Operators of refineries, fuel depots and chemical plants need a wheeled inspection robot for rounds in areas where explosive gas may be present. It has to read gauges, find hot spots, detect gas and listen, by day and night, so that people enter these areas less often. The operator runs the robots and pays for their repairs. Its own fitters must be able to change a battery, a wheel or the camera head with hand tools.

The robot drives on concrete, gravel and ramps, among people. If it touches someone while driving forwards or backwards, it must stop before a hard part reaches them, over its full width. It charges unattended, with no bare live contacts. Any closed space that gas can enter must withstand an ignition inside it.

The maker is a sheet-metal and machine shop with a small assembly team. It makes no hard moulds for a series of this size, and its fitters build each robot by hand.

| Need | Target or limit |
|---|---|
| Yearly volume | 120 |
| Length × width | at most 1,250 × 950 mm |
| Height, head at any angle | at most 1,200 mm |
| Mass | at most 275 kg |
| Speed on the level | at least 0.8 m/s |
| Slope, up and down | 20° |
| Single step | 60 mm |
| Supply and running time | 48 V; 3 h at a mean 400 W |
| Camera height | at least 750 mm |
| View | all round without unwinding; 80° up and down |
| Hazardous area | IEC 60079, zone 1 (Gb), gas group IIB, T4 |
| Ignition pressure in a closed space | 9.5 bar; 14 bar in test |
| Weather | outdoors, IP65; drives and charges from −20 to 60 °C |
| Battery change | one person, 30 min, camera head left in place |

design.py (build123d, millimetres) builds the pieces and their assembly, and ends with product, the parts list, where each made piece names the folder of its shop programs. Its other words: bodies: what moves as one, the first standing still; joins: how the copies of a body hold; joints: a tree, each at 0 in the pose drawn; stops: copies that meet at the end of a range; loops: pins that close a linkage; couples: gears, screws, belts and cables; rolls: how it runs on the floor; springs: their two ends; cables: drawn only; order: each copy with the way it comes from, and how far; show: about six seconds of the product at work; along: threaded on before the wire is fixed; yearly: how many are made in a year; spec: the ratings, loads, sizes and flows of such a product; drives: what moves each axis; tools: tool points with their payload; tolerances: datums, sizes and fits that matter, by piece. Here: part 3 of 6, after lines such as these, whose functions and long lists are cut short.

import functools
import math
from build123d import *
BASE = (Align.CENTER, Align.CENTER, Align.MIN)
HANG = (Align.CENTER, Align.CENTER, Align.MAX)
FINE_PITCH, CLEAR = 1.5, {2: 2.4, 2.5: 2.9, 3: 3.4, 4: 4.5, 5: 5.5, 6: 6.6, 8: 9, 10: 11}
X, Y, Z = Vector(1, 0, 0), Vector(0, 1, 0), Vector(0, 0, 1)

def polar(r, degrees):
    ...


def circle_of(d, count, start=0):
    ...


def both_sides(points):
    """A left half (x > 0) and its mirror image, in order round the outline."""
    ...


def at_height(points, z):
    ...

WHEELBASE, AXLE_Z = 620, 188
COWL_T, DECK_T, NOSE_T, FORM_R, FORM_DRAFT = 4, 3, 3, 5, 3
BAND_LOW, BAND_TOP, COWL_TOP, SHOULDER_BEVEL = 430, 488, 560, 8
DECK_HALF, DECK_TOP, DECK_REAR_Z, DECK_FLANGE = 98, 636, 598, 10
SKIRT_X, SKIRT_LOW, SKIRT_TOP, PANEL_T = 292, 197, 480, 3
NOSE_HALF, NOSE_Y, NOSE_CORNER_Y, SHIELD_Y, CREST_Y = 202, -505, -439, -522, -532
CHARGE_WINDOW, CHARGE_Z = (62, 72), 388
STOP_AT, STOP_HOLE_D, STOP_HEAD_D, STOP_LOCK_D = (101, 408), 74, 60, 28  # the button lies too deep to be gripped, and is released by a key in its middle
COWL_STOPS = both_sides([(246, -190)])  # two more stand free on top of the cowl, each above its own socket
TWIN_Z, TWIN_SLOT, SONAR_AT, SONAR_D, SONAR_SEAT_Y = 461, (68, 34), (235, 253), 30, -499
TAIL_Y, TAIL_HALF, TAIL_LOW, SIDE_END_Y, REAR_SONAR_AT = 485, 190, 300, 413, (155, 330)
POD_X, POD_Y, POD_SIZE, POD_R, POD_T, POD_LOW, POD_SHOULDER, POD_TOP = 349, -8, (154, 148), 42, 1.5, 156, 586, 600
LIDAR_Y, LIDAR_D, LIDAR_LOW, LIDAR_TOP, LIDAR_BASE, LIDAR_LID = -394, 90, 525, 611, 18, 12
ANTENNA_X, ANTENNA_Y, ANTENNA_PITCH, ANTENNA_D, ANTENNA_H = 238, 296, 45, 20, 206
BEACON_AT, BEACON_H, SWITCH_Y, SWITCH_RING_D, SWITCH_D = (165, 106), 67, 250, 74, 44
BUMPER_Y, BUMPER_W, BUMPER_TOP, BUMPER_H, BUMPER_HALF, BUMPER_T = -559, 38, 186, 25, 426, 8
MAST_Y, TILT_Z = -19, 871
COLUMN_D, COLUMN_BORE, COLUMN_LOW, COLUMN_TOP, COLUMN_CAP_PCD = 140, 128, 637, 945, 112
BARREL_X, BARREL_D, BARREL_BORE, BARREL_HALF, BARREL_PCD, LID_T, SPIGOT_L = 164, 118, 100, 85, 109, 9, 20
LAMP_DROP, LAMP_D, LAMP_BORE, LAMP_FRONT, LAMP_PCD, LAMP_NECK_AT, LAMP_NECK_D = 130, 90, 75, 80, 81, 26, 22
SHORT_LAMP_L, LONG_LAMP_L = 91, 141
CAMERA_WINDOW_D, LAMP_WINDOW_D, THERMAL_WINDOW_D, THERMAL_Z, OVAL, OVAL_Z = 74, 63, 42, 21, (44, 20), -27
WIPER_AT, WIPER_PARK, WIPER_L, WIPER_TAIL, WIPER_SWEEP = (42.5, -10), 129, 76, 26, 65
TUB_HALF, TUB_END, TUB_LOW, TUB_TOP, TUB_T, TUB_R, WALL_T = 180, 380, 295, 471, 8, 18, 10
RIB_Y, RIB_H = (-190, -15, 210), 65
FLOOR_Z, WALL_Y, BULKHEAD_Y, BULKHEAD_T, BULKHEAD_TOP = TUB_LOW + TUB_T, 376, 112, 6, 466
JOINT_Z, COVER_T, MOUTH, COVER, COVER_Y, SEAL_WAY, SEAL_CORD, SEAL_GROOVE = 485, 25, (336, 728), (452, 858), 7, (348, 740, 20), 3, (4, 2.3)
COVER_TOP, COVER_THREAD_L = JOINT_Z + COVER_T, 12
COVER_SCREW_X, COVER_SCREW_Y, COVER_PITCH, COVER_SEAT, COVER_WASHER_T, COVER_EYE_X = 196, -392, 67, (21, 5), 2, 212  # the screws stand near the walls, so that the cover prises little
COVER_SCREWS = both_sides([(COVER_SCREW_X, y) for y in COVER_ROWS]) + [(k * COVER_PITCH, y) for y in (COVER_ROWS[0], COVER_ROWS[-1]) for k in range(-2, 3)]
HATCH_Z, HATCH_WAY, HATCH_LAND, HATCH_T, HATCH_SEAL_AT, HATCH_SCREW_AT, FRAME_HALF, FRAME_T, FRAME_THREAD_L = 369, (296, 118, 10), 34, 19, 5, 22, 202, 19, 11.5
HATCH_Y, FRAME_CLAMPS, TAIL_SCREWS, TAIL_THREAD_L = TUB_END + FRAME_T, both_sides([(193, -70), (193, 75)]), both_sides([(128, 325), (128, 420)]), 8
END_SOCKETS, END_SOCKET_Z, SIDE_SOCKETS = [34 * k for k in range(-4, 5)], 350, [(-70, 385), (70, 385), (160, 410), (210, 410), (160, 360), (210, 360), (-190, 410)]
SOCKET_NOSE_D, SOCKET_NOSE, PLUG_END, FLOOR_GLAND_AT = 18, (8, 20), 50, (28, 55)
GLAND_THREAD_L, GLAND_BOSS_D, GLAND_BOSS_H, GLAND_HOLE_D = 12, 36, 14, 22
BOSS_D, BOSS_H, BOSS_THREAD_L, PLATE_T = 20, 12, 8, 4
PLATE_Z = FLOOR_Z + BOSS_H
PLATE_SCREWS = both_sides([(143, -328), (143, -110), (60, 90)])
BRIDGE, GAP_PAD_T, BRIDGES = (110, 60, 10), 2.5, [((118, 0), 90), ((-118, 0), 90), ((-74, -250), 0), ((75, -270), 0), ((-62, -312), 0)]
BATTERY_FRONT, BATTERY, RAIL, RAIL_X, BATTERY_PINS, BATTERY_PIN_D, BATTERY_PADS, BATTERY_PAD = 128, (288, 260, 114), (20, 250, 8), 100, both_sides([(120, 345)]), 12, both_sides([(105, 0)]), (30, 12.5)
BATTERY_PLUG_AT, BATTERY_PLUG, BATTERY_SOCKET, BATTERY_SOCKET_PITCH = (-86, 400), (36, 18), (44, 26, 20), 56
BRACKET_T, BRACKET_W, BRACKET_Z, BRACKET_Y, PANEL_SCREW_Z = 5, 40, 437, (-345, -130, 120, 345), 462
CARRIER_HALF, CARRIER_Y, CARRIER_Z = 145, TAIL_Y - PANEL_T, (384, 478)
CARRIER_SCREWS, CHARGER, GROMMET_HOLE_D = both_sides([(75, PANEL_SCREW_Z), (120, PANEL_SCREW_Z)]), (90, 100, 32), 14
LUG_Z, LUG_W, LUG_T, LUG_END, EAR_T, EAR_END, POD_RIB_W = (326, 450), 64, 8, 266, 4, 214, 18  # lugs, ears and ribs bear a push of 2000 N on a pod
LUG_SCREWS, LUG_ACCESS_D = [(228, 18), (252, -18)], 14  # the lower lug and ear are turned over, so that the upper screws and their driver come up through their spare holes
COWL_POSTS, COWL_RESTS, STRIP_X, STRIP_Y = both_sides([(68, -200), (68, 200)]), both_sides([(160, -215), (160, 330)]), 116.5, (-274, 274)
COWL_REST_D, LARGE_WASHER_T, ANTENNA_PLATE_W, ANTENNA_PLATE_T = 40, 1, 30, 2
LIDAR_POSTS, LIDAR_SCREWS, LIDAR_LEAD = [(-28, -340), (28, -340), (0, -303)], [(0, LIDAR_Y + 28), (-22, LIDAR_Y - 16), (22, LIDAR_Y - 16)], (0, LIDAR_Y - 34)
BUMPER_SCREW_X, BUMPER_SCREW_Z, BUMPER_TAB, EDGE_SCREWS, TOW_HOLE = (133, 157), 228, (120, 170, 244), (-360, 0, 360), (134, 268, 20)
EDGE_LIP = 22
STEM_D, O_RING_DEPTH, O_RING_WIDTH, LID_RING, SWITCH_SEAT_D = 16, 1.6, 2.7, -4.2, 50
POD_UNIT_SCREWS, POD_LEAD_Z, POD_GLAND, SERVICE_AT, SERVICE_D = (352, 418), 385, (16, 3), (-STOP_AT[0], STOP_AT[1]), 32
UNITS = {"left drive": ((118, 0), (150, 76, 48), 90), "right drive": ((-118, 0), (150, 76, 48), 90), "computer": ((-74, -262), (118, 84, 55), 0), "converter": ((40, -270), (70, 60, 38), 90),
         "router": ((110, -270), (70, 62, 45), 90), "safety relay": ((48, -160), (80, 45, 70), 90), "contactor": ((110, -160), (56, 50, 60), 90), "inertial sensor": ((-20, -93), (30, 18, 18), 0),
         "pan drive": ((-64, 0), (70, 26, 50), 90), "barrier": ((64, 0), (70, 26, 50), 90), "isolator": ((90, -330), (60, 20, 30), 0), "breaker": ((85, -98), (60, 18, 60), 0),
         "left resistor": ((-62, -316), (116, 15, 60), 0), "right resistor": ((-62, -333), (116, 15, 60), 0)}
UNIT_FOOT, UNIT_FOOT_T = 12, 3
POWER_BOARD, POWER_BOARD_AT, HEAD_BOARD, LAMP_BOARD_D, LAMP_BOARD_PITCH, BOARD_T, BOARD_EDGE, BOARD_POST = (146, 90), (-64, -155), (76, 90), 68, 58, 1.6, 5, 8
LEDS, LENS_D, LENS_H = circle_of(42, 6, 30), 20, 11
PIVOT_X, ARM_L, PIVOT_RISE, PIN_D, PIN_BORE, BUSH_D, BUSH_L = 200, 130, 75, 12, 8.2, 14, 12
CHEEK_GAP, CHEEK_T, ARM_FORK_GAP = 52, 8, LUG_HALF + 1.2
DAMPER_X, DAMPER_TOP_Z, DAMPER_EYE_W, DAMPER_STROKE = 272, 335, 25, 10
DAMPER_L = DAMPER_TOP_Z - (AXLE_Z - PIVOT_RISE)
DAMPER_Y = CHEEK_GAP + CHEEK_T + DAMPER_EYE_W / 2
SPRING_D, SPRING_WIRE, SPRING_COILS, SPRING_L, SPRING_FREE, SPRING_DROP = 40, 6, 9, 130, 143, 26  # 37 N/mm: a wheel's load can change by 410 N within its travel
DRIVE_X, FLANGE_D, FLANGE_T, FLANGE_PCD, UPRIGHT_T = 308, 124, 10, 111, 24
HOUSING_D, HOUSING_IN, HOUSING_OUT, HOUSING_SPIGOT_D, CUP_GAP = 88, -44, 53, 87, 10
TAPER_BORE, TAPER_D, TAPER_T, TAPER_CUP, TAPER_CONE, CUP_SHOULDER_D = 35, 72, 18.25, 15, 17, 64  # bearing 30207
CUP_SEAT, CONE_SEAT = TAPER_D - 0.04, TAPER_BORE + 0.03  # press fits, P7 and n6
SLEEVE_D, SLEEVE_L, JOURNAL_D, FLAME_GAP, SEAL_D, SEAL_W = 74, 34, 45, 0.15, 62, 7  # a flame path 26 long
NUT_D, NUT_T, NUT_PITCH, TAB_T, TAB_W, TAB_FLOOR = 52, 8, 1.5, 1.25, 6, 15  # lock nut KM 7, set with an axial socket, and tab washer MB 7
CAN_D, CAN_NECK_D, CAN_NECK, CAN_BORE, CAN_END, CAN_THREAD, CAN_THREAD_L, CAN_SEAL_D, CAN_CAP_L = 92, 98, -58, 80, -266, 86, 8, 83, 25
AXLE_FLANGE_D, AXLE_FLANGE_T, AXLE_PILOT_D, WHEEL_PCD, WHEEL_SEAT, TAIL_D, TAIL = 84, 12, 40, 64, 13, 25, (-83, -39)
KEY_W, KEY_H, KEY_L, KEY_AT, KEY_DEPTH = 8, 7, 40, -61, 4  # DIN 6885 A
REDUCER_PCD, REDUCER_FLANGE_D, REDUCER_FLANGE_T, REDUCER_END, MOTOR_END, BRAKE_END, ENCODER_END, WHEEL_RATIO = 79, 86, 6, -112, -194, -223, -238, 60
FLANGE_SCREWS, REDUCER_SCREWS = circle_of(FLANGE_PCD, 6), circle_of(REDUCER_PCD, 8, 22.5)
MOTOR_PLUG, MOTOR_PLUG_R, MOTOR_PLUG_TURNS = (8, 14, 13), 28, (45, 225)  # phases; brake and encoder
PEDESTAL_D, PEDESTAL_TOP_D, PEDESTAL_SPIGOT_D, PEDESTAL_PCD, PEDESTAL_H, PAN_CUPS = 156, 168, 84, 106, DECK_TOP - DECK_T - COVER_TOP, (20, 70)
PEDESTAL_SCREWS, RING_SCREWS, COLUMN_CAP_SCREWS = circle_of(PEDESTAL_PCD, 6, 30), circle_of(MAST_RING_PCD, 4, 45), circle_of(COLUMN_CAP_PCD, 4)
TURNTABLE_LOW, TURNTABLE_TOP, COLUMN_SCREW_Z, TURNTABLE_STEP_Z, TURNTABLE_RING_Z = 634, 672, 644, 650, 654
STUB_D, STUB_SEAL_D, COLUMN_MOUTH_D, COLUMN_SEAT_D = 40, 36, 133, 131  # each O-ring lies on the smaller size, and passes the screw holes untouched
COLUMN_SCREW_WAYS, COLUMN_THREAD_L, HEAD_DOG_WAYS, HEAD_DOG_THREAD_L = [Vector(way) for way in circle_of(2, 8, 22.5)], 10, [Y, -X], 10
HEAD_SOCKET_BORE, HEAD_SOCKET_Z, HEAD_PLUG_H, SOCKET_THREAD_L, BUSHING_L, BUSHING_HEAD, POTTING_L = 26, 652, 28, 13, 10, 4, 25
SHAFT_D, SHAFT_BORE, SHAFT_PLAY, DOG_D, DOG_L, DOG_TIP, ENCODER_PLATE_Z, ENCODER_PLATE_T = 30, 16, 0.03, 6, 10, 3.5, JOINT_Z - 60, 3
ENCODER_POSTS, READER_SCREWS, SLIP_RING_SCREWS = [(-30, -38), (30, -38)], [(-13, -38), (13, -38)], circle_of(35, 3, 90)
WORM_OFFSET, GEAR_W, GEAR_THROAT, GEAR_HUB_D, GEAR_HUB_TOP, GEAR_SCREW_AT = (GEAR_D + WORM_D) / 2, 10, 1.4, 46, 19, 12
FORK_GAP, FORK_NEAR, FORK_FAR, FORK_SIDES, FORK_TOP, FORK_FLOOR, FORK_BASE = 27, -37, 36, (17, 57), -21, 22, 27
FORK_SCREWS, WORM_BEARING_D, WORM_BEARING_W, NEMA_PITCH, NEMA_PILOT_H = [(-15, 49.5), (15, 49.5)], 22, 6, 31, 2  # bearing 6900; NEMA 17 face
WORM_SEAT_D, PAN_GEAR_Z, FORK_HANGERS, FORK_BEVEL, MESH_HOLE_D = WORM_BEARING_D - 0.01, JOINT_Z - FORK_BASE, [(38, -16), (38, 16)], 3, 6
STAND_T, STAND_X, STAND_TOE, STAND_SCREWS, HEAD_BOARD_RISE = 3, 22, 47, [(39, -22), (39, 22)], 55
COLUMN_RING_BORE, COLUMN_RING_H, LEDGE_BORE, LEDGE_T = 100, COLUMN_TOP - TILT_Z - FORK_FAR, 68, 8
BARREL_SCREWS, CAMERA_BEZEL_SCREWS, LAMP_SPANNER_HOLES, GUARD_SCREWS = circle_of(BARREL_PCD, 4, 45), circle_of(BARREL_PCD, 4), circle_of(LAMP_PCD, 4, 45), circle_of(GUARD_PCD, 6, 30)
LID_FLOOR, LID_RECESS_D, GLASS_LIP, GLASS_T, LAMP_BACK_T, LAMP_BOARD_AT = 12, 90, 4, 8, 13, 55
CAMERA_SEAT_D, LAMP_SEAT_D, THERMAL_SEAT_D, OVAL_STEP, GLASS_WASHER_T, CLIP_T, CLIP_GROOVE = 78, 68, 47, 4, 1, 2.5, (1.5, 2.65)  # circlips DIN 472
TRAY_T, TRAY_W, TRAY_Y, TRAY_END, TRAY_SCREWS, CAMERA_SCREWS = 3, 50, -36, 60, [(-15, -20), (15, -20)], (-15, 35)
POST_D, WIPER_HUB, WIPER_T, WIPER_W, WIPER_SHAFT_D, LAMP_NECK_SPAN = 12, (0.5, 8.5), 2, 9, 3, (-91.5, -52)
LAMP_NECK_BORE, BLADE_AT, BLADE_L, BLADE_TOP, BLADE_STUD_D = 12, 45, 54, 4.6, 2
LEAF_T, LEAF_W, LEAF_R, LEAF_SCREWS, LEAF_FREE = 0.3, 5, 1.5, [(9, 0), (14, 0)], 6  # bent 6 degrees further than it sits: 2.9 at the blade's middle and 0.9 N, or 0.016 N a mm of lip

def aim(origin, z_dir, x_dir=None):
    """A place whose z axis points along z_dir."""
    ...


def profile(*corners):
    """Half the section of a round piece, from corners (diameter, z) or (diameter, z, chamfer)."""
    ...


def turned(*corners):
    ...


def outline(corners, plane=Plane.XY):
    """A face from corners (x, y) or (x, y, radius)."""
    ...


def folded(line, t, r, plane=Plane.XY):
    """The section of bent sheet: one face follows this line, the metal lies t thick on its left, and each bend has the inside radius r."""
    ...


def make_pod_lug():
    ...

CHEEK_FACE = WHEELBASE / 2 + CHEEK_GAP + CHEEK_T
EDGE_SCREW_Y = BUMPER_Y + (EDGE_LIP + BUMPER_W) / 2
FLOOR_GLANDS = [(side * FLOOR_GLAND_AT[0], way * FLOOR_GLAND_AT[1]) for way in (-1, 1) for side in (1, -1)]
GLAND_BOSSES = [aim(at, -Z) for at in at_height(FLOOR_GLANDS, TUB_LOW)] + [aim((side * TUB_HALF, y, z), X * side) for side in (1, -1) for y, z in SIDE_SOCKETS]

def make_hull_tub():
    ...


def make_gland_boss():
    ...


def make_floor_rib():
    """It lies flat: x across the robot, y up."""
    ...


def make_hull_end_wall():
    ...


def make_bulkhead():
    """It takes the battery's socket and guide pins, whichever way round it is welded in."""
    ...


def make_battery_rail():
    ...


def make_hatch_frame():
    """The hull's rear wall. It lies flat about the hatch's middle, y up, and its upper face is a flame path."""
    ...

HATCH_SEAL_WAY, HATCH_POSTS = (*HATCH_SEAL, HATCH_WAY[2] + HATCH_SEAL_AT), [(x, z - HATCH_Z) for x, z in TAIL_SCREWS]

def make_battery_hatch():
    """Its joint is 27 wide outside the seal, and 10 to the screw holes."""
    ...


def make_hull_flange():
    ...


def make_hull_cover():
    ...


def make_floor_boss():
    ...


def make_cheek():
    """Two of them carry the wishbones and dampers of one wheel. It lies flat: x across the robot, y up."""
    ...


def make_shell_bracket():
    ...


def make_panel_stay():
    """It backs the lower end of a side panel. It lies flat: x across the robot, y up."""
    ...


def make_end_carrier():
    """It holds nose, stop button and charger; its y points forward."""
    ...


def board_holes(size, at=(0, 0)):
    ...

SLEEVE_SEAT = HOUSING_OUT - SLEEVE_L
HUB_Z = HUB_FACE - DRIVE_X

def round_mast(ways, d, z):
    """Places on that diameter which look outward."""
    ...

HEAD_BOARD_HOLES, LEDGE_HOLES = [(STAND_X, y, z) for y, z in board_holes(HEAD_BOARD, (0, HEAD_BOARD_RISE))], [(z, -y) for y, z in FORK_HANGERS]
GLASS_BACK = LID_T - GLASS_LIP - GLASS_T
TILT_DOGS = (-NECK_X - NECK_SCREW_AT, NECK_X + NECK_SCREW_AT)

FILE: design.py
def make_wiper_hub():
    """z = 0 is the bezel's face."""
    with BuildPart() as hub:
        revolve(profile((WIPER_SHAFT_D, WIPER_HUB[0]), (10, WIPER_HUB[0], 0.5), (10, WIPER_HUB[1]), (6, WIPER_HUB[1]), (6, WIPER_HUB[1] + WIPER_T), (WIPER_SHAFT_D, WIPER_HUB[1] + WIPER_T)), Axis.Z)
        with Locations(aim((-5, 0, sum(WIPER_HUB) / 2), -X)):
            Hole(2.5 / 2, 5)
    return hub.part


def make_wiper_arm():
    with BuildPart() as arm:
        with BuildSketch():
            with Locations(((WIPER_L - WIPER_TAIL) / 2, 0)):
                SlotOverall(WIPER_L + WIPER_TAIL, WIPER_W - 2)
            Circle(6)
            Circle(3.1, mode=Mode.SUBTRACT)
        extrude(amount=WIPER_T)
        with Locations(*LEAF_SCREWS):
            Hole(2 / 2)
    return arm.part


LEAF_ROOT = WIPER_HUB[1] - LEAF_T
LEAF_LINE = [(LEAF_SCREWS[0][0] - 3, LEAF_ROOT), (LEAF_SCREWS[1][0] + 3, LEAF_ROOT), (BLADE_AT - 4, BLADE_TOP), (BLADE_AT + 3, BLADE_TOP)]  # x, z


def make_wiper_spring():
    """A leaf under the arm; it presses on the blade's middle, where the blade rocks on its stud"""
    with BuildPart() as leaf:
        extrude(folded(LEAF_LINE, LEAF_T, LEAF_R, Plane.XZ), LEAF_W / 2, both=True)
        for spots, d in ((LEAF_SCREWS, CLEAR[2]), ([(BLADE_AT, 0)], BLADE_STUD_D + 0.2)):
            with Locations(*spots):
                Hole(d / 2)
    return leaf.part


# ================================================================ bought pieces, to their catalogue sizes
CAP_HEAD, BUTTON_HEAD, KEY_SIZE = {2: 3.8, 3: 5.5, 4: 7, 5: 8.5, 6: 10, 8: 13, 10: 16}, {2.5: 4.7, 3: 5.7, 4: 7.6, 5: 9.5, 6: 10.5}, {2: 1.5, 2.5: 2, 3: 2.5, 4: 3, 5: 4, 6: 5, 8: 6, 10: 8}


def hexagon(flats, z):
    with BuildSketch(Plane.XY.offset(z)) as face:
        RegularPolygon(flats / 2, 6, major_radius=False)
    return face.sketch


def socket_screw(d, long, head, flats):
    """head: the corners from the shank up to the top face."""
    top = head[-1][1]
    with BuildPart() as screw:
        revolve(profile((0, -long), (d, -long, d / 10), *head, (0, top)), Axis.Z)
        extrude(hexagon(flats, top), -0.4 * d, mode=Mode.SUBTRACT)
    return screw.part


def cap_screw(d, long):
    return socket_screw(d, long, [(d, 0), (CAP_HEAD[d], 0), (CAP_HEAD[d], d, d / 10)], KEY_SIZE[d])


def button_screw(d, long):
    return socket_screw(d, long, [(d, 0), (BUTTON_HEAD[d], 0), (BUTTON_HEAD[d], 0.1 * d), (1.55 * d, 0.38 * d), (0.9 * d, 0.55 * d)], 0.62 * d)


def countersunk_screw(d, long):
    return socket_screw(d, long, [(d, -0.62 * d), (2.24 * d, 0)], 0.63 * d)


def set_screw(d, long):
    return socket_screw(d, long, [(d, 0)], d / 2)


def shoulder_screw(long, thread=16):
    """ISO 7379, 12 with M10."""
    return socket_screw(10, long + thread, [(10, -long), (PIN_D - 0.03, -long), (PIN_D - 0.03, 0), (18, 0), (18, 9, 0.8)], 6)


def nut(d, flats, high):
    with BuildPart() as part:
        extrude(hexagon(flats, 0), high)
        Hole(d / 2)
    return part.part


def tube(outer, bore, long):
    with BuildPart() as part:
        revolve(profile((bore, 0), (outer, 0), (outer, long), (bore, long)), Axis.Z)
    return part.part


def standoff(d, flats, long):
    """Hexagon spacer with a stud below z = 0 and a tapped hole at its top."""
    with BuildPart() as part:
        extrude(hexagon(flats, 0), long)
        Cylinder(d / 2, STANDOFF_STUD, align=HANG)
        with Locations((0, 0, long)):
            Hole(d / 2, min(long - 1.5, 2.5 * d))
    return part.part


STANDOFF_STUD = 6


def o_ring(spigot):
    """A cord of 2, as it lies in its groove round z = 0."""
    return cord_ring(spigot - 2 * O_RING_DEPTH + 2, 2)


def cord_ring(middle, cord):
    with BuildPart() as ring:
        Torus(middle / 2, cord / 2)
    return ring.part


def cord_seal(size):
    """As it lies in a groove under z = 0."""
    with BuildPart() as cord:
        with BuildSketch() as way:
            RectangleRounded(*size)
        with BuildSketch(Plane.XZ) as section:
            with Locations((size[0] / 2, SEAL_CORD / 2 - SEAL_GROOVE[1])):
                Circle(SEAL_CORD / 2)
        sweep(section.sketch, way.wire())
    return cord.part


def make_pivot_bush():
    with BuildPart() as bush:
        revolve(profile((PIN_D, 1 - BUSH_L), (BUSH_D, 1 - BUSH_L, 0.4), (BUSH_D, 0), (20, 0), (20, 1), (PIN_D, 1)), Axis.Z)
    return bush.part


def make_taper_cup():
    with BuildPart() as cup:
        revolve(profile((58, 0), (TAPER_D, 0, 1), (TAPER_D, TAPER_CUP), (65.4, TAPER_CUP)), Axis.Z)
    return cup.part


def make_taper_cone():
    """The inner ring with its rollers and cage as one."""
    with BuildPart() as cone:
        revolve(profile((TAPER_BORE, TAPER_T - TAPER_CONE), (46, TAPER_T - TAPER_CONE), (46, 3), (58.9, 2), (64.8, 14), (52, 15.5), (52, TAPER_T), (TAPER_BORE, TAPER_T, 1)), Axis.Z)
    return cone.part


def lip_seal(shaft, outer, wide):
    """Its air side lies on z = 0."""
    with BuildPart() as seal:
        revolve(profile((shaft, 0), (outer, 0), (outer, wide, 0.5), (outer - 3, wide), (outer - 3, 2), (shaft + 5, 2), (shaft + 5, wide - 1), (shaft + 2, wide - 1), (shaft, wide - 2), (shaft + 2.4, 2), (shaft, 0.6)), Axis.Z)
    return seal.part


def make_lock_nut():
    with BuildPart() as part:
        revolve(profile((TAPER_BORE, 0), (NUT_D - 8, 0), (NUT_D, 2), (NUT_D, NUT_T), (TAPER_BORE, NUT_T)), Axis.Z)
        with PolarLocations(NUT_D / 2, 4):
            Box(4, 5, NUT_T, align=BASE, mode=Mode.SUBTRACT)
    return part.part


def make_tab_washer():
    """Its tongue lies in the shaft's slot, and the tab across from it is bent into a slot of the nut."""
    with BuildPart() as washer:
        with BuildSketch():
            Circle(NUT_D / 2 - 4)
            with PolarLocations(NUT_D / 2 - 1.5, 12, 180 + 360 / 13, 360 * 12 / 13):
                Rectangle(8, 5)
            with Locations((2.5 - NUT_D / 2, 0)):
                Rectangle(4, 4.8)
            Circle(TAPER_BORE / 2 + 0.1, mode=Mode.SUBTRACT)
            with Locations((TAB_FLOOR + 2.1, 0)):
                Rectangle(4, TAB_W - 0.2)
        extrude(amount=TAB_T)
        with Locations((0.5 - NUT_D / 2, 0)):
            Box(TAB_T, 4.8, 6, align=(Align.MIN, Align.CENTER, Align.MIN))
    return washer.part


def circlip(seat):
    """DIN 472, as it lies in its groove."""
    outer, eyes = seat / 2 + CLIP_GROOVE[0], both_sides([polar(seat / 2 - 4, 72)])
    with BuildPart() as clip:
        with BuildSketch():
            Circle(outer)
            with Locations((0, 1)):
                Circle(outer - 5.2, mode=Mode.SUBTRACT)
            Polygon((0, 0), polar(seat, 74), polar(seat, 106), align=None, mode=Mode.SUBTRACT)
            with Locations(*eyes):
                Circle(3.5)
                Circle(1.5, mode=Mode.SUBTRACT)
        extrude(amount=-CLIP_T)
    return clip.part


def make_axle_key():
    with BuildPart() as key:
        with BuildSketch(Plane.YZ.offset(TAIL_D / 2 - KEY_DEPTH)):
            with Locations((0, KEY_AT)):
                SlotOverall(KEY_L, KEY_W, rotation=90)
        extrude(amount=KEY_H)
    return key.part


# The gear motor of a wheel, in the drive's coordinates.
def make_wheel_reducer():
    back = HOUSING_IN - REDUCER_FLANGE_T
    with BuildPart() as case:
        revolve(profile((15, REDUCER_END), (70, REDUCER_END, 1), (70, back), (REDUCER_FLANGE_D, back), (REDUCER_FLANGE_D, HOUSING_IN), (CUP_SEAT - 0.04, HOUSING_IN), (CUP_SEAT - 0.04, HOUSING_IN + 4, 0.5),
                        (40.1, HOUSING_IN + 4), (40.1, back - 8), (58, back - 8), (58, REDUCER_END + 5), (15, REDUCER_END + 5)), Axis.Z)
        with Locations(*REDUCER_SCREWS):
            Hole(CLEAR[4] / 2)
    return case.part


def make_wheel_reducer_output():
    front, step = HOUSING_IN + 4, HOUSING_IN - REDUCER_FLANGE_T - 8.1
    with BuildPart() as carrier:
        revolve(profile((14.4, REDUCER_END + 5.1), (56, REDUCER_END + 5.1), (56, step), (40, step), (40, front), (TAIL_D, front), (TAIL_D, TAIL[0] - 3), (0, TAIL[0] - 3), (0, TAIL[0] - 9), (14.4, TAIL[0] - 9)), Axis.Z)
        with Locations((TAIL_D / 2, 0, front)):
            Box(2 * (KEY_H - KEY_DEPTH + 0.3), KEY_W, front - TAIL[0], align=HANG, mode=Mode.SUBTRACT)
    return carrier.part


def make_wheel_motor():
    with BuildPart() as case:
        with Locations((0, 0, REDUCER_END)):
            Box(60, 60, REDUCER_END - MOTOR_END, align=HANG)
        chamfer(case.edges().filter_by(Axis.Z), 7)
        revolve(profile((0, REDUCER_END), (14.1, REDUCER_END), (14.1, REDUCER_END - 11), (37, REDUCER_END - 11), (37, MOTOR_END + 9), (8.1, MOTOR_END + 9), (8.1, MOTOR_END), (0, MOTOR_END)), Axis.Z, mode=Mode.SUBTRACT)
    return case.part


def make_wheel_motor_rotor():
    with BuildPart() as rotor:
        revolve(profile((0, TAIL[0] - 10), (14, TAIL[0] - 10), (14, REDUCER_END - 11.1), (36, REDUCER_END - 11.1), (36, MOTOR_END + 9.1), (8, MOTOR_END + 9.1), (8, ENCODER_END + 4), (0, ENCODER_END + 4)), Axis.Z)
    return rotor.part


def make_wheel_brake():
    with BuildPart() as brake:
        revolve(profile((8.4, MOTOR_END), (56, MOTOR_END), (56, MOTOR_END - 3), (48, MOTOR_END - 3), (48, MOTOR_END - 8), (56, MOTOR_END - 8), (56, BRAKE_END, 1), (8.4, BRAKE_END)), Axis.Z)
    return brake.part


def make_motor_plug():
    """One corner is cut off as its key, and a barb latches it."""
    near, far, half = MOTOR_PLUG_R - MOTOR_PLUG[0] / 2, MOTOR_PLUG_R + MOTOR_PLUG[0] / 2, MOTOR_PLUG[1] / 2
    with BuildPart() as plug:
        extrude(outline([(near, -half), (far, -half), (far, half - 2), (far - 2, half), (near, half)], Plane.XY.offset(ENCODER_END)), MOTOR_PLUG[2])
        extrude(outline([(far, BRAKE_END - 6), (far + 0.4, BRAKE_END - 6), (far, BRAKE_END - 4)], Plane.XZ), 2, both=True)
    return plug.part


def make_wheel_encoder():
    """Its cover carries a socket on each flank, where fingers reach it from the can's mouth."""
    plug = make_motor_plug()
    with BuildPart() as encoder:
        revolve(profile((8.4, BRAKE_END), (44, BRAKE_END), (44, ENCODER_END, 2), (0, ENCODER_END), (0, ENCODER_END + 3), (8.4, ENCODER_END + 3)), Axis.Z)
        with Locations(*[Rot(0, 0, turn) for turn in MOTOR_PLUG_TURNS]):
            with Locations((MOTOR_PLUG_R - 2, 0, BRAKE_END)):
                Box(MOTOR_PLUG[0] + 8, MOTOR_PLUG[1] + 4, 8, align=HANG)
            add(plug, mode=Mode.SUBTRACT)
    return encoder.part


# A coil-over damper hangs down from its upper eye, whose pin lies along y.
PISTON_Z = -90


def damper_eye(z):
    with BuildPart() as eye:
        with Locations(aim((0, 0, z), Y)):
            Cylinder(11, DAMPER_EYE_W - 0.4)
    return eye.part

def make_damper_body():
    with BuildPart() as body:
        revolve(profile((0, -8), (15, -8), (15, 5 - SPRING_DROP), (SPRING_D, 5 - SPRING_DROP), (SPRING_D, -SPRING_DROP), (26, -SPRING_DROP), (26, -132, 1), (10.1, -132), (10.1, PISTON_Z - 5 - DAMPER_STROKE),
                        (21, PISTON_Z - 5 - DAMPER_STROKE), (21, PISTON_Z + 5 + DAMPER_STROKE), (0, PISTON_Z + 5 + DAMPER_STROKE)), Axis.Z)
        add(damper_eye(0))
        with Locations(aim((0, 0, 0), Y)):
            Hole(PIN_D / 2 + 0.02)
    return body.part


FOOT_TOP = -SPRING_DROP - SPRING_L


def make_damper_rod():
    with BuildPart() as rod:
        revolve(profile((0, FOOT_TOP - 15), (10, FOOT_TOP - 15), (10, PISTON_Z - 5), (20.9, PISTON_Z - 5), (20.9, PISTON_Z + 5), (0, PISTON_Z + 5)), Axis.Z)
    return rod.part


def make_damper_foot():
    with BuildPart() as foot:
        revolve(profile((10, FOOT_TOP + 5), (27, FOOT_TOP + 5, 1), (27, FOOT_TOP), (SPRING_D, FOOT_TOP), (SPRING_D, FOOT_TOP - 5), (16, FOOT_TOP - 9), (16, 7 - DAMPER_L), (0, 7 - DAMPER_L), (0, FOOT_TOP - 15),
                        (10, FOOT_TOP - 15)), Axis.Z)
        add(damper_eye(-DAMPER_L))
        with Locations(aim((0, 0, -DAMPER_L), Y)):
            Hole(PIN_D / 2 + 0.02)
    return foot.part


GLAND_H, ELBOW_RISE, ELBOW_REACH = 22, 14, 40


def gland(d, bore):
    with BuildPart() as part:
        revolve(profile((0, -GLAND_THREAD_L), (d, -GLAND_THREAD_L, 0.7), (d, 0), (d + 3, 0), (d + 3, GLAND_H, 3), (0, GLAND_H)), Axis.Z)
        extrude(hexagon(d + 4, 0), 5)
        extrude(hexagon(d + 4, 8), 8)
        Hole(bore / 2)
    return part.part


def make_hull_socket():
    """Its contacts are potted in, and it has tails inside."""
    with BuildPart() as socket:
        revolve(profile((0, -GLAND_THREAD_L), (20, -GLAND_THREAD_L, 0.7), (20, 0), (SOCKET_NOSE_D, 0), (SOCKET_NOSE_D, SOCKET_NOSE[1], 0.5), (0, SOCKET_NOSE[1])), Axis.Z)
        extrude(hexagon(24, 0), 6)
    return socket.part


def make_lead_plug():
    """Its ring screws onto the socket's nose."""
    start, end = SOCKET_NOSE
    return turned((SOCKET_NOSE_D, start), (23, start, 0.7), (23, end + 4, 0.7), (18, end + 4), (18, PLUG_END - 8), (11, PLUG_END), (0, PLUG_END), (0, end), (SOCKET_NOSE_D, end))


def make_breather():
    with BuildPart() as breather:
        revolve(profile((0, -GLAND_THREAD_L), (20, -GLAND_THREAD_L, 0.7), (20, 0), (20, 18, 2), (0, 18)), Axis.Z)
        extrude(hexagon(24, 0), 12)
    return breather.part


HEAD_NOSE = (6, 16)


def make_head_socket():
    with BuildPart() as socket:
        revolve(profile((0, -GLAND_THREAD_L), (20, -GLAND_THREAD_L, 0.7), (20, 0), (25, 0), (25, HEAD_NOSE[0] - 1), (SOCKET_NOSE_D, HEAD_NOSE[0] - 1), (SOCKET_NOSE_D, HEAD_NOSE[1], 0.5), (0, HEAD_NOSE[1])), Axis.Z)
        with Locations(*at_height(circle_of(25, 2), 2)):
            Box(5, 3, 3, align=BASE, mode=Mode.SUBTRACT)  # for a pronged socket
    return socket.part


def make_head_plug():
    """Its leads leave at the side, under the head board."""
    start, end = HEAD_NOSE
    return turned((SOCKET_NOSE_D, start), (23, start, 0.7), (23, HEAD_PLUG_H, 1), (0, HEAD_PLUG_H), (0, end), (SOCKET_NOSE_D, end))


def make_line_bushing():
    with BuildPart() as bushing:
        revolve(profile((0, -BUSHING_L), (16, -BUSHING_L, 0.7), (16, 0), (0, 0)), Axis.Z)
        extrude(hexagon(19, 0), BUSHING_HEAD)
    return bushing.part


def make_elbow_gland():
    """Its outlet points along x."""
    with BuildPart() as part:
        Cylinder(10, GLAND_THREAD_L, align=HANG)
        Box(24, 24, 2 * ELBOW_RISE - 2, align=BASE)
        with Locations(aim((0, 0, ELBOW_RISE), X)):
            Cylinder(11, ELBOW_REACH, align=BASE)
        extrude(aim((22, 0, ELBOW_RISE), X) * hexagon(23, 0), 12)
        with Locations(aim((ELBOW_REACH, 0, ELBOW_RISE), X), aim((0, 0, -GLAND_THREAD_L), -Z)):
            Hole(5.1, 18)
    return part.part


def boxed_unit(long, wide, high, fins=0):
    """A cased unit on a foot plate with two screw holes along x, and a row of plugs along its top."""
    with BuildPart() as unit:
        Box(long + 2 * UNIT_FOOT, wide, UNIT_FOOT_T, align=BASE)
        Box(long, wide, high - 6, align=BASE)
        with Locations((0, 0, high)):
            Box(long - 10, min(14, wide - 6), 6, align=HANG)
        if fins:
            with Locations(*[(0, way * (12 + (wide / 2 - 16) * k / fins), high - 6) for k in range(fins + 1) for way in (1, -1)]):
                Box(long, 2, 5, align=BASE)
        with Locations(*circle_of(long + UNIT_FOOT, 2)):
            Hole(CLEAR[4] / 2)
    return unit.part


def make_charging_receiver():
    """It lies on its back; its screws are level with the stop button."""
    with BuildPart() as pad:
        with BuildSketch():
            with Locations((0, CHARGE_Z - STOP_AT[1])):
                RectangleRounded(*CHARGER[:2], 8)
        extrude(amount=CHARGER[2])
        Box(CHARGER[0] + 2 * UNIT_FOOT, 24, UNIT_FOOT_T, align=BASE)
        with Locations(*circle_of(CHARGER[0] + UNIT_FOOT, 2)):
            Hole(CLEAR[4] / 2)
    return pad.part


BATTERY_Z, BULKHEAD_BACK = FLOOR_Z + RAIL[2], BULKHEAD_Y + BULKHEAD_T


def make_battery():
    """It stands on its rails. Two guide pins lead its plug into the socket, and the hatch's pads press their shoulders onto the bulkhead."""
    reach = BATTERY_FRONT - BULKHEAD_BACK
    pin = turned((0, 0), (24, 0), (24, reach), (BATTERY_PIN_D, reach), (BATTERY_PIN_D, reach + 16, 3), (0, reach + 16))
    with BuildPart() as pack:
        Box(*BATTERY, align=(Align.CENTER, Align.MIN, Align.MIN))
        chamfer(pack.edges().filter_by(Axis.Y), 4)
        with Locations(aim((0, BATTERY[1], BATTERY[2] / 2), Y, X)):  # a strap handle
            Box(130, 25, 8, align=BASE)
            Box(124, 25, 5, align=BASE, mode=Mode.SUBTRACT)
        with Locations(aim((BATTERY_PLUG_AT[0], 0, BATTERY_PLUG_AT[1] - BATTERY_Z), -Y, X)):
            Box(*BATTERY_PLUG, reach + 6, align=BASE)
        with Locations(*[aim((x, 0, z - BATTERY_Z), -Y) for x, z in BATTERY_PINS]):
            add(pin)
    return pack.part


def make_battery_socket():
    """Its flange lies on z = 0, and its insert floats by 1.5."""
    wide, high, deep = BATTERY_SOCKET
    with BuildPart() as socket:
        with BuildSketch():
            RectangleRounded(wide, high, 3)
        extrude(amount=-deep)
        Box(BATTERY_SOCKET_PITCH + 12, high, UNIT_FOOT_T, align=BASE)
        with Locations((0, 0, UNIT_FOOT_T)):
            Box(BATTERY_PLUG[0] + 1, BATTERY_PLUG[1] + 1, UNIT_FOOT_T + 8, align=HANG, mode=Mode.SUBTRACT)
        with Locations(*circle_of(BATTERY_SOCKET_PITCH, 2)):
            Hole(CLEAR[4] / 2)
    return socket.part


def make_gap_pad():
    """It is squeezed to 2."""
    with BuildPart() as pad:
        Box(BRIDGE[0] - 4, BRIDGE[1] - 4, GAP_PAD_T, align=HANG)
    return pad.part


def make_lidar_base():
    with BuildPart() as base:
        Cylinder(LIDAR_D / 2, LIDAR_BASE, align=BASE)
        with Locations(*[aim((x, y - LIDAR_Y, 0), -Z) for x, y in LIDAR_SCREWS]):
            Hole(5 / 2, 9)
    return base.part


def make_lidar_window():
    return turned((0, LIDAR_BASE), (LIDAR_D - 1, LIDAR_BASE), (LIDAR_D - 1, LIDAR_TOP - LIDAR_LID - LIDAR_LOW), (0, LIDAR_TOP - LIDAR_LID - LIDAR_LOW))


def make_lidar_lid():
    top = LIDAR_TOP - LIDAR_LOW
    return turned((0, top - LIDAR_LID), (LIDAR_D, top - LIDAR_LID), (LIDAR_D, top, 1.5), (0, top))


STEM_L = 14


def stem():
    return [(0, -STEM_L), (STEM_D, -STEM_L, 0.7), (STEM_D, 0)]


def make_antenna():
    return turned(*stem(), (ANTENNA_D, 0), (ANTENNA_D, ANTENNA_H - 8), (ANTENNA_D + 1, ANTENNA_H - 8), (ANTENNA_D + 1, ANTENNA_H, 1.5), (0, ANTENNA_H))


def make_beacon_base():
    return turned(*stem(), (30, 0), (30, 16), (0, 16))


def make_beacon_dome():
    return turned((0, 16), (35, 16), (37, BEACON_H - 18), (31, BEACON_H, 1.5), (0, BEACON_H))


TWIN_T, SONAR_NOSE, SONAR_L = 14, 22, 62


def make_twin_sensor():
    with BuildPart() as sensor:
        with BuildSketch():
            SlotOverall(TWIN_SLOT[0] + 4, TWIN_SLOT[1])
        extrude(amount=TWIN_T - 8)
        revolve(profile(*stem(), (0, 0)), Axis.Z)
    return sensor.part


def make_twin_transducer():
    return turned((0, 0), (23, 0), (23, 11, 0.7), (17, 11), (16, 8), (0, 8))


def make_ultrasonic_sensor():
    return turned((0, SONAR_NOSE - SONAR_L), (SONAR_D, SONAR_NOSE - SONAR_L, 1), (SONAR_D, SONAR_NOSE, 1.5), (0, SONAR_NOSE))


BUTTON_STEM = 36


def make_stop_button():
    return turned((0, -BUTTON_STEM), (22, -BUTTON_STEM), (22, 0), (32, 0), (32, 12), (20, 12), (20, 20), (STOP_HEAD_D, 20, 1), (STOP_HEAD_D, 34, 4), (40, 34), (36, 31), (0, 31))


def make_stop_button_lock():
    with BuildPart() as lock:
        revolve(profile((0, 31), (STOP_LOCK_D, 31), (STOP_LOCK_D, 34, 0.7), (0, 34)), Axis.Z)
        with Locations((0, 0, 34)):
            Box(2, 9, 2, align=HANG, mode=Mode.SUBTRACT)
    return lock.part


def make_main_switch():
    return turned((0, -BUTTON_STEM), (22, -BUTTON_STEM), (22, 0), (SWITCH_D, 0), (SWITCH_D, 5.5, 0.7), (0, 5.5))


def make_service_socket():
    return turned((0, -BUTTON_STEM), (22, -BUTTON_STEM), (22, 0), (SERVICE_D, 0), (SERVICE_D, 16), (SERVICE_D - 4, 16), (SERVICE_D - 4, 18), (SERVICE_D, 18), (SERVICE_D, 30, 2), (0, 30))


def make_grommet():
    """Its groove takes a wall from z = 0 down."""
    return turned((6, -BRACKET_T - 2), (16.5, -BRACKET_T - 2, 1), (16.5, -BRACKET_T), (GROMMET_HOLE_D, -BRACKET_T), (GROMMET_HOLE_D, 0), (18, 0), (18, 2, 1), (6, 2))


def make_light_strip():
    with BuildPart() as strip:
        Box(5, STRIP_Y[1] - STRIP_Y[0], 7, align=BASE)
        chamfer(strip.faces().sort_by(Axis.Z)[-1].edges().filter_by(Axis.Y), 1)
    return strip.part


def safety_edge(half):
    low, under, lip = BUMPER_TOP - BUMPER_H, BUMPER_TOP - BUMPER_T, BUMPER_Y + EDGE_LIP
    with BuildPart() as edge:
        extrude(outline([(BUMPER_Y, low, 4), (BUMPER_Y + BUMPER_W, low), (BUMPER_Y + BUMPER_W, under), (lip - 0.3, under), (lip - 0.3, BUMPER_TOP), (BUMPER_Y, BUMPER_TOP, 8)], Plane.YZ), half, both=True)
        with Locations(*[aim((x, EDGE_SCREW_Y, low), -Z) for x in EDGE_SCREWS]):
            CounterBoreHole(CLEAR[5] / 2, 5, BUMPER_H - 16, BUMPER_H)
    return edge.part


def make_earthing_strap():
    """It hangs from its screw hole, at the origin, and its end trails on the floor."""
    with BuildPart() as strap:
        extrude(folded([(12, 4), (-BUMPER_SCREW_Z, 4), (-BUMPER_SCREW_Z, -50)], 4, 25, Plane.YZ), 11, both=True)
        Hole(CLEAR[8] / 2, 5)
    return strap.part


def pod_unit(horn):
    """A flameproof case against the pod's wall at x = 0, with a horn, or its sensors and filter, looking down at the pod's open end; its gland fills the hole in the wall."""
    low, top = POD_UNIT_SCREWS[0] - 25, POD_UNIT_SCREWS[1] + 25
    mouth = [(0, low - 70), (88, low - 90), (92, low - 90), (40, low - 20), (40, low)] if horn else [(0, low - 62), (42, low - 62, 2), (42, low - 20), (30, low - 20), (30, low)]
    with BuildPart() as unit:
        add(Pos(60, 0, 0) * turned(*mouth, (100, low, 4), (100, top, 4), (0, top)))
        with Locations((0, 0, low + 8)):
            Box(24, 30, top - low - 16, align=(Align.MIN, Align.CENTER, Align.MIN))
        with Locations(aim((0, 0, POD_LEAD_Z), -X)):
            Cylinder(POD_GLAND[0] / 2, POD_GLAND[1], align=BASE)
        with Locations(*[aim((0, 0, z), -X) for z in POD_UNIT_SCREWS]):
            Hole(5 / 2, 12)
    return unit.part


STEPPER_L, STEPPER_SHAFT = 60, 24


def make_stepper():
    with BuildPart() as motor:
        Box(42.3, 42.3, STEPPER_L, align=HANG)
        chamfer(motor.edges().filter_by(Axis.Z), 4.5)
        revolve(profile((0, 0), (0, 1), (16, 1), (16, NEMA_PILOT_H), (21.95, NEMA_PILOT_H), (21.95, 0)), Axis.Z)
        revolve(profile((0, 1), (5.1, 1), (5.1, -9), (26, -9), (26, 9 - STEPPER_L), (0, 9 - STEPPER_L)), Axis.Z, mode=Mode.SUBTRACT)
        with GridLocations(NEMA_PITCH, NEMA_PITCH, 2, 2):
            with Locations((0, 0, 0)):
                Cylinder(3 / 2, 4.5, align=HANG, mode=Mode.SUBTRACT)
    return motor.part


def make_stepper_rotor():
    with BuildPart() as rotor:
        revolve(profile((0, 9.1 - STEPPER_L), (25.6, 9.1 - STEPPER_L), (25.6, -9.1), (4.99, -9.1), (4.99, STEPPER_SHAFT, 0.3), (0, STEPPER_SHAFT)), Axis.Z)
        with Locations((2, 0, STEPPER_SHAFT)):
            Box(1, 5, 15, align=(Align.MIN, Align.CENTER, Align.MAX), mode=Mode.SUBTRACT)
    return rotor.part


ENCODER_RING_D, ENCODER_W = 51, 10


def make_encoder_reader():
    with BuildPart() as reader:
        with Locations((0, -ENCODER_RING_D / 2 - 0.5, 0)):
            Box(35, 19, ENCODER_W, align=(Align.CENTER, Align.MAX, Align.MIN))
        with Locations(*READER_SCREWS):
            Hole(CLEAR[3] / 2)
    return reader.part


SLIP_RING_L = 30


def make_slip_ring():
    with BuildPart() as case:
        revolve(profile((0, -SLIP_RING_L), (22, -SLIP_RING_L, 1), (22, -2.5), (44, -2.5), (44, 0), (12.1, 0), (12.1, -4), (18, -4), (18, 3 - SLIP_RING_L), (0, 3 - SLIP_RING_L)), Axis.Z)
        with Locations(*SLIP_RING_SCREWS):
            Hole(CLEAR[3] / 2 + 0.3)
    return case.part


def make_slip_ring_rotor():
    return turned((0, 3.1 - SLIP_RING_L), (17, 3.1 - SLIP_RING_L), (17, -4.1), (12, -4.1), (12, 1), (SHAFT_BORE - 0.05, 1), (SHAFT_BORE - 0.05, 16, 0.7), (0, 16))


def stepped_window(d, seat):
    """Its face is flush with the bezel's, and pressure from inside pushes its step onto the bezel's lip."""
    return turned((0, LID_T), (d - 0.3, LID_T), (d - 0.3, LID_T - GLASS_LIP), (seat - 0.3, LID_T - GLASS_LIP), (seat - 0.3, GLASS_BACK), (0, GLASS_BACK))


def make_lamp_lens():
    """It stands on the board, over its LED."""
    return turned((0, 3), (6, 3), (6, 0), (10, 0), (LENS_D, LENS_H - 2), (LENS_D, LENS_H), (0, LENS_H))


def make_oval_window():
    with BuildPart() as pane:
        for more, thick in ((0, GLASS_LIP), (OVAL_STEP, -GLASS_T)):
            with BuildSketch():
                SlotOverall(OVAL[0] + more - 0.3, OVAL[1] + more - 0.3)
            extrude(amount=thick)
    return pane.part


CAMERA_BACK = -40


def camera(top, front, lenses):
    """A camera block on its tray; lenses: (height, diameter, where it ends)."""
    with BuildPart() as block:
        with Locations((0, TRAY_Y, CAMERA_BACK)):
            Box(TRAY_W, top - TRAY_Y, front - CAMERA_BACK, align=(Align.CENTER, Align.MIN, Align.MIN))
        chamfer(block.edges().filter_by(Axis.Z).group_by(Axis.Y)[-1], 9)
        for y, d, end in lenses:
            add(Pos(0, y, 0) * turned((0, front), (d, front), (d, end, 1), (d - 5, end), (d - 7, end - 3), (0, end - 2)))
        with Locations(*[aim((0, TRAY_Y, z), -Y) for z in CAMERA_SCREWS]):
            Hole(3 / 2, 6)
    return block.part


WIPER_MOTOR_L = 36


def make_wiper_motor():
    """z = 0 is the bezel's face."""
    back = -LID_T - SPIGOT_L
    return turned((0, back - WIPER_MOTOR_L), (12, back - WIPER_MOTOR_L), (12, back), (6, back), (6, back + 6), (3.05, back + 6), (3.05, back - 2), (9, back - 2), (9, back - 8), (0, back - 8))


def make_wiper_shaft():
    back, d = -LID_T - SPIGOT_L, WIPER_SHAFT_D - 0.02
    with BuildPart() as shaft:
        revolve(profile((0, back - 7.9), (8.8, back - 7.9), (8.8, back - 2.1), (d, back - 2.1), (d, WIPER_HUB[1] + WIPER_T), (0, WIPER_HUB[1] + WIPER_T)), Axis.Z)
        with Locations((-1, 0, 1)):
            Box(1, 3, 12, align=(Align.MAX, Align.CENTER, Align.MIN), mode=Mode.SUBTRACT)
    return shaft.part


def make_wiper_blade():
    """A lip on a steel spine; the rubber stud in its middle is buttoned through the spring."""
    back, head = BLADE_TOP - 0.6, BLADE_TOP + LEAF_T
    stud = turned((0, back), (3.6, back), (3.6, BLADE_TOP), (BLADE_STUD_D, BLADE_TOP), (BLADE_STUD_D, head), (BLADE_STUD_D + 1, head), (BLADE_STUD_D - 0.5, head + 1.2), (0, head + 1.2))
    with BuildPart() as blade:
        extrude(outline([(-0.4, -0.1), (0.4, -0.1), (1, 2), (2.5, 2.6), (2.5, back), (-2.5, back), (-2.5, 2.6), (-1, 2)], Plane.YZ.offset(BLADE_AT)), BLADE_L / 2, both=True)
        with Locations((BLADE_AT, 0)):
            add(stud)
    return blade.part


# ================================================================ where the copies stand
HERE, ROUND, OVER = Location(), Rot(0, 0, 180), Rot(180, 0, 0)
SIDES = (1, -1)  # left, right
CORNERS = {"front left": (1, -1), "front right": (-1, -1), "rear left": (1, 1), "rear right": (-1, 1)}
AXLES = [(side, way * WHEELBASE / 2) for side, way in CORNERS.values()]
ENDS = [ROUND, HERE]  # front and rear, for what is drawn at the rear


def on(frames, *places):
    """Each of the places in each of the frames."""
    return [frame * place for frame in (frames if isinstance(frames, list) else [frames]) for place in places]


def up(spots, z):
    return [Pos(x, y, z) for x, y in spots]


def down(spots, z):
    return [Pos(x, y, z) * OVER for x, y in spots]


def facing(spots, y, way):
    """Places at (x, z) on an upright face, that look forward (way = -1) or back."""
    return [aim((x, y, z), Y * way, X * -way) for x, z in spots]


def outboard(side, x, y, z):
    return Pos(side * x, y, z) * (HERE if side > 0 else ROUND)


def copies(piece, places):
    return [place * piece for place in places]


ORIGIN = [(0, 0)]
DRIVES = [aim((side * DRIVE_X, y, AXLE_Z), X * side) for side, y in AXLES]
WHEELS = on(DRIVES, Pos(0, 0, HUB_Z))
UPPER_ARMS, LOWER_ARMS = ([outboard(side, PIVOT_X, y, AXLE_Z + way * PIVOT_RISE) for side, y in AXLES] for way in (1, -1))
CHEEKS = [aim((0, y + way * (CHEEK_GAP + CHEEK_T / 2) + side * CHEEK_T / 2, 0), Y * -side, X * side) for side, y in AXLES for way in (-1, 1)]
DAMPERS = [Pos(side * DAMPER_X, y + way * DAMPER_Y, DAMPER_TOP_Z) for side, y in AXLES for way in (-1, 1)]


def pivots(x, *ys):
    """The faces of both pivots at that x, in each corner; ys count toward the robot's nearer end, and each place looks away from the axle."""
    return [aim((side * x, y + math.copysign(1, y) * at, AXLE_Z + rise), Y * math.copysign(1, y * at)) for side, y in AXLES for rise in (PIVOT_RISE, -PIVOT_RISE) for at in ys]


OUTER_PIVOT_X, CHEEK_HALF, ELBOW_X = PIVOT_X + ARM_L, CHEEK_GAP + CHEEK_T, DRIVE_X + CAN_END
DAMPER_SCREWS = [aim((side * DAMPER_X, y + way * (CHEEK_HALF + DAMPER_EYE_W), z), Y * way) for side, y in AXLES for way in (-1, 1) for z in (DAMPER_TOP_Z, DAMPER_TOP_Z - DAMPER_L)]
PODS = [outboard(side, POD_X, POD_Y, 0) for side in SIDES]
POD_LEVELS = [outboard(side, 0, POD_Y, z) for side in SIDES for z in LUG_Z]  # the faces on which ear and lug meet
POD_LUGS, POD_EARS = ([level * Pos(0, 0, low) * (HERE if k % 2 else Pos(0, 0, t) * OVER) for k, level in enumerate(POD_LEVELS)] for low, t in ((0, LUG_T), (-EAR_T, EAR_T)))
POD_SCREWS = [level * Pos(x, y if k % 2 else -y, -EAR_T) * OVER for k, level in enumerate(POD_LEVELS) for x, y in LUG_SCREWS]
[FRAME], [HATCH_AT], [BATTERY_SOCKET_AT] = facing([(0, HATCH_Z)], TUB_END, 1), facing([(0, HATCH_Z)], HATCH_Y, 1), facing([BATTERY_PLUG_AT], BULKHEAD_BACK, 1)
BRIDGE_AT = [Pos(*at, PLATE_Z - BRIDGE[2]) * Rot(0, 0, turn) for at, turn in BRIDGES]
FRONT_LEADS = ["right sonar", "right strip", "front edge", "twin sonar", "lidar", "charger", "stop button", "left strip", "left sonar"]
SIDE_LEADS = ["gas detector", "beacon", "antenna 1", "antenna 3", "antenna 2", "rear left sonar", "left stop", "sounder", "main switch", "service socket", "rear edge", "breather", "rear right sonar",
              "right stop"]
PORTS = dict(zip(FRONT_LEADS + SIDE_LEADS, facing([(x, END_SOCKET_Z) for x in END_SOCKETS], -WALL_Y, -1) + on(GLAND_BOSSES[len(FLOOR_GLANDS):], Pos(0, 0, GLAND_BOSS_H))))
COAX_LEADS, WIRE_LEADS = [name for name in PORTS if "antenna" in name], [name for name in PORTS if "antenna" not in name and name != "breather"]
BRACKETS = [outboard(side, 0, y, 0) for side in SIDES for y in BRACKET_Y]
STAYS = [aim((0, y + side * BRACKET_T / 2, 0), Y * -side, X * side) for side in SIDES for y in BRACKET_Y[1:3]]
BUMPER_SCREWS = on(ENDS, *facing(both_sides([(x, BUMPER_SCREW_Z) for x in BUMPER_SCREW_X]), CHEEK_FACE + BUMPER_T, 1))
PANELS = [aim((side * (SKIRT_X - PANEL_T / 2) - PANEL_T / 2, 0, 0), X, Y) for side in SIDES]
UNIT_Z = PLATE_Z + PLATE_T
UNIT_AT = {name: Pos(*at, UNIT_Z) * Rot(0, 0, turn) for name, (at, _, turn) in UNITS.items()}
SONARS = facing(both_sides([SONAR_AT]), SONAR_SEAT_Y, -1) + facing(both_sides([REAR_SONAR_AT]), TAIL_Y, 1)
[TWIN], [STOP], [CHARGING] = facing([(0, TWIN_Z)], SHIELD_Y, -1), facing([STOP_AT], -CARRIER_Y, -1), facing([(0, STOP_AT[1])], -CARRIER_Y, -1)
STOPS = [STOP, *up(COWL_STOPS, COWL_TOP)]
SWITCH, LIDAR, BEACON, [SERVICE] = Pos(0, SWITCH_Y, DECK_REAR_Z), Pos(0, LIDAR_Y, LIDAR_LOW), Pos(*BEACON_AT, COWL_TOP), facing([SERVICE_AT], TAIL_Y, 1)
STRAP = aim((BUMPER_SCREW_X[0], WHEELBASE / 2 - CHEEK_HALF, BUMPER_SCREW_Z), -Y, X)
NUT_H, WASHER_T, NOSE_SPACER_L, LIDAR_SPACER_L = 5, 1.6, -SHIELD_Y - NOSE_T - CARRIER_Y, LIDAR_LOW - PLATE_T - COVER_TOP
COWL_POST_L, ENCODER_POST_L, LAMP_POST_L = COWL_TOP - COWL_T - LARGE_WASHER_T - COVER_TOP, JOINT_Z - ENCODER_PLATE_Z, [LAMP_BOARD_AT - LAMP_FRONT + long - LAMP_BACK_T for long in (SHORT_LAMP_L, LONG_LAMP_L)]
TAIL_POST_L = TAIL_Y - PANEL_T - HATCH_Y - HATCH_T

MAST, PAN, TILT = (Pos(0, MAST_Y, z) for z in (0, COVER_TOP, TILT_Z))
WORM_DRIVES = [Pos(0, MAST_Y, PAN_GEAR_Z), aim((0, MAST_Y, TILT_Z), X)]  # pan, tilt
WORMS = on(WORM_DRIVES, aim((0, WORM_OFFSET, 0), X, -Y))
WORM_WHEELS = [WORM_DRIVES[0], WORM_DRIVES[1] * Rot(0, 0, 90)]
WORM_BEARINGS = on(WORMS, Pos(0, 0, FORK_NEAR + NEMA_PILOT_H), Pos(0, 0, FORK_GAP))
ENCODERS = [Pos(0, MAST_Y, ENCODER_PLATE_Z), aim((FORK_BASE, MAST_Y, TILT_Z), X, -Z)]
SLIP_RING = Pos(0, MAST_Y, ENCODER_PLATE_Z - ENCODER_PLATE_T)
HEAD_SOCKET = Pos(0, MAST_Y, HEAD_SOCKET_Z)
TAPERS = on(DRIVES, HERE, Pos(0, 0, -CUP_GAP) * OVER) + on(PAN, Pos(0, 0, PAN_CUPS[1]), Pos(0, 0, PAN_CUPS[0]) * OVER)
SLEEVES = on(DRIVES, Pos(0, 0, SLEEVE_SEAT)) + [PAN * Pos(0, 0, PEDESTAL_H - SLEEVE_L)]
TRUNNIONS = [aim((0, MAST_Y, TILT_Z), X * side) for side in SIDES]
DOG_SEATS = on(WORM_WHEELS, *round_mast([-Y], SHAFT_D, GEAR_SCREW_AT)) + on(TRUNNIONS, *round_mast([X], SHAFT_D, TILT_DOGS[1])) + on(MAST, *round_mast(HEAD_DOG_WAYS, STUB_D, COLUMN_SCREW_Z))
BOARDS = [Pos(*POWER_BOARD_AT, UNIT_Z), aim((STAND_X, MAST_Y, TURNTABLE_TOP + HEAD_BOARD_RISE), -X, -Y)]  # the faces that their posts stand on
BOARD_POSTS = on(BOARDS[0], *up(board_holes(POWER_BOARD), 0)) + on(BOARDS[1], *up(board_holes(HEAD_BOARD), 0))
COLUMN_CAP = Pos(0, MAST_Y, COLUMN_TOP)
LEDGE_SCREWS = on(COLUMN_CAP, *up(LEDGE_HOLES, LEDGE_T - COLUMN_RING_H))
BARRELS = [aim((side * BARREL_X, MAST_Y, TILT_Z), -Y, X) for side in SIDES]  # camera, thermal camera
BEZELS, BACKS, LAMPS = on(BARRELS, Pos(0, 0, BARREL_HALF)), on(BARRELS, Pos(0, 0, -BARREL_HALF) * Rot(0, 180, 0)), on(BARRELS, Pos(0, -LAMP_DROP, 0))
LAMP_BEZELS = on(LAMPS, Pos(0, 0, LAMP_FRONT))
LAMP_BACKS = [lamp * Pos(0, 0, LAMP_FRONT - long) for lamp, long in zip(LAMPS, (SHORT_LAMP_L, LONG_LAMP_L))]
LAMP_POSTS = circle_of(LAMP_BOARD_PITCH, 2)
WIPER = BEZELS[0] * Pos(*WIPER_AT, LID_T) * Rot(0, 0, WIPER_PARK)
LID_SCREWS = on(COLUMN_CAP, *up(COLUMN_CAP_SCREWS, LID_T)) + on(BEZELS[0], *up(CAMERA_BEZEL_SCREWS, LID_T)) + on([BEZELS[1], *BACKS], *up(BARREL_SCREWS, LID_T))
IN_GROOVE, LID_GROOVE = Pos(0, 0, O_RING_WIDTH / 2), Pos(0, 0, LID_RING + O_RING_WIDTH / 2)

if __name__ == "__main__":
    assembly = Compound(children=[
        HERE * make_hull_tub(),  # Hull tub-1
        aim((0, -WALL_Y, 0), Y, -X) * make_hull_end_wall(),  # Hull end wall-1
        FRAME * make_hatch_frame(),  # Hatch frame-1
        aim((0, BULKHEAD_Y + BULKHEAD_T, 0), -Y, X) * make_bulkhead(),  # Bulkhead-1
        Pos(0, 0, JOINT_Z) * make_hull_flange(),  # Hull flange-1
        *copies(make_floor_rib(), [aim((0, y + TUB_T / 2, 0), -Y, X) for y in RIB_Y]),  # Floor rib
        *copies(make_floor_boss(), up(PLATE_SCREWS, FLOOR_Z)),  # Floor boss
        *copies(make_battery_rail(), up(both_sides([(RAIL_X, (BULKHEAD_BACK + TUB_END) / 2)]), FLOOR_Z)),  # Battery rail
        *copies(make_gland_boss(), GLAND_BOSSES),  # Gland boss

        *copies(make_cheek(), CHEEKS),  # Cheek
        *copies(make_shell_bracket(), BRACKETS),  # Shell bracket
        *copies(make_panel_stay(), STAYS),  # Panel stay
        ROUND * make_end_carrier(),  # End carrier-1
        *copies(make_pod_lug(), POD_LUGS),  # Pod lug
        Pos(0, 0, JOINT_Z) * cord_seal(SEAL_WAY),  # Cover seal-1
        Pos(0, 0, JOINT_Z) * make_hull_cover(),  # Hull cover-1
        *copies(tube(20, 10.5, COVER_WASHER_T), up(COVER_SCREWS, COVER_TOP - COVER_SEAT[1])),  # Cover washer
        *copies(cap_screw(10, 35), up(COVER_SCREWS, COVER_TOP - COVER_SEAT[1] + COVER_WASHER_T)),  # Cover screw
        HATCH_AT * make_battery_hatch(),  # Battery hatch-1
        HATCH_AT * OVER * cord_seal(HATCH_SEAL_WAY),  # Hatch seal-1
        *copies(tube(BATTERY_PAD[0], 0, BATTERY_PAD[1]), on(HATCH_AT, *down(BATTERY_PADS, 0))),  # Battery pad
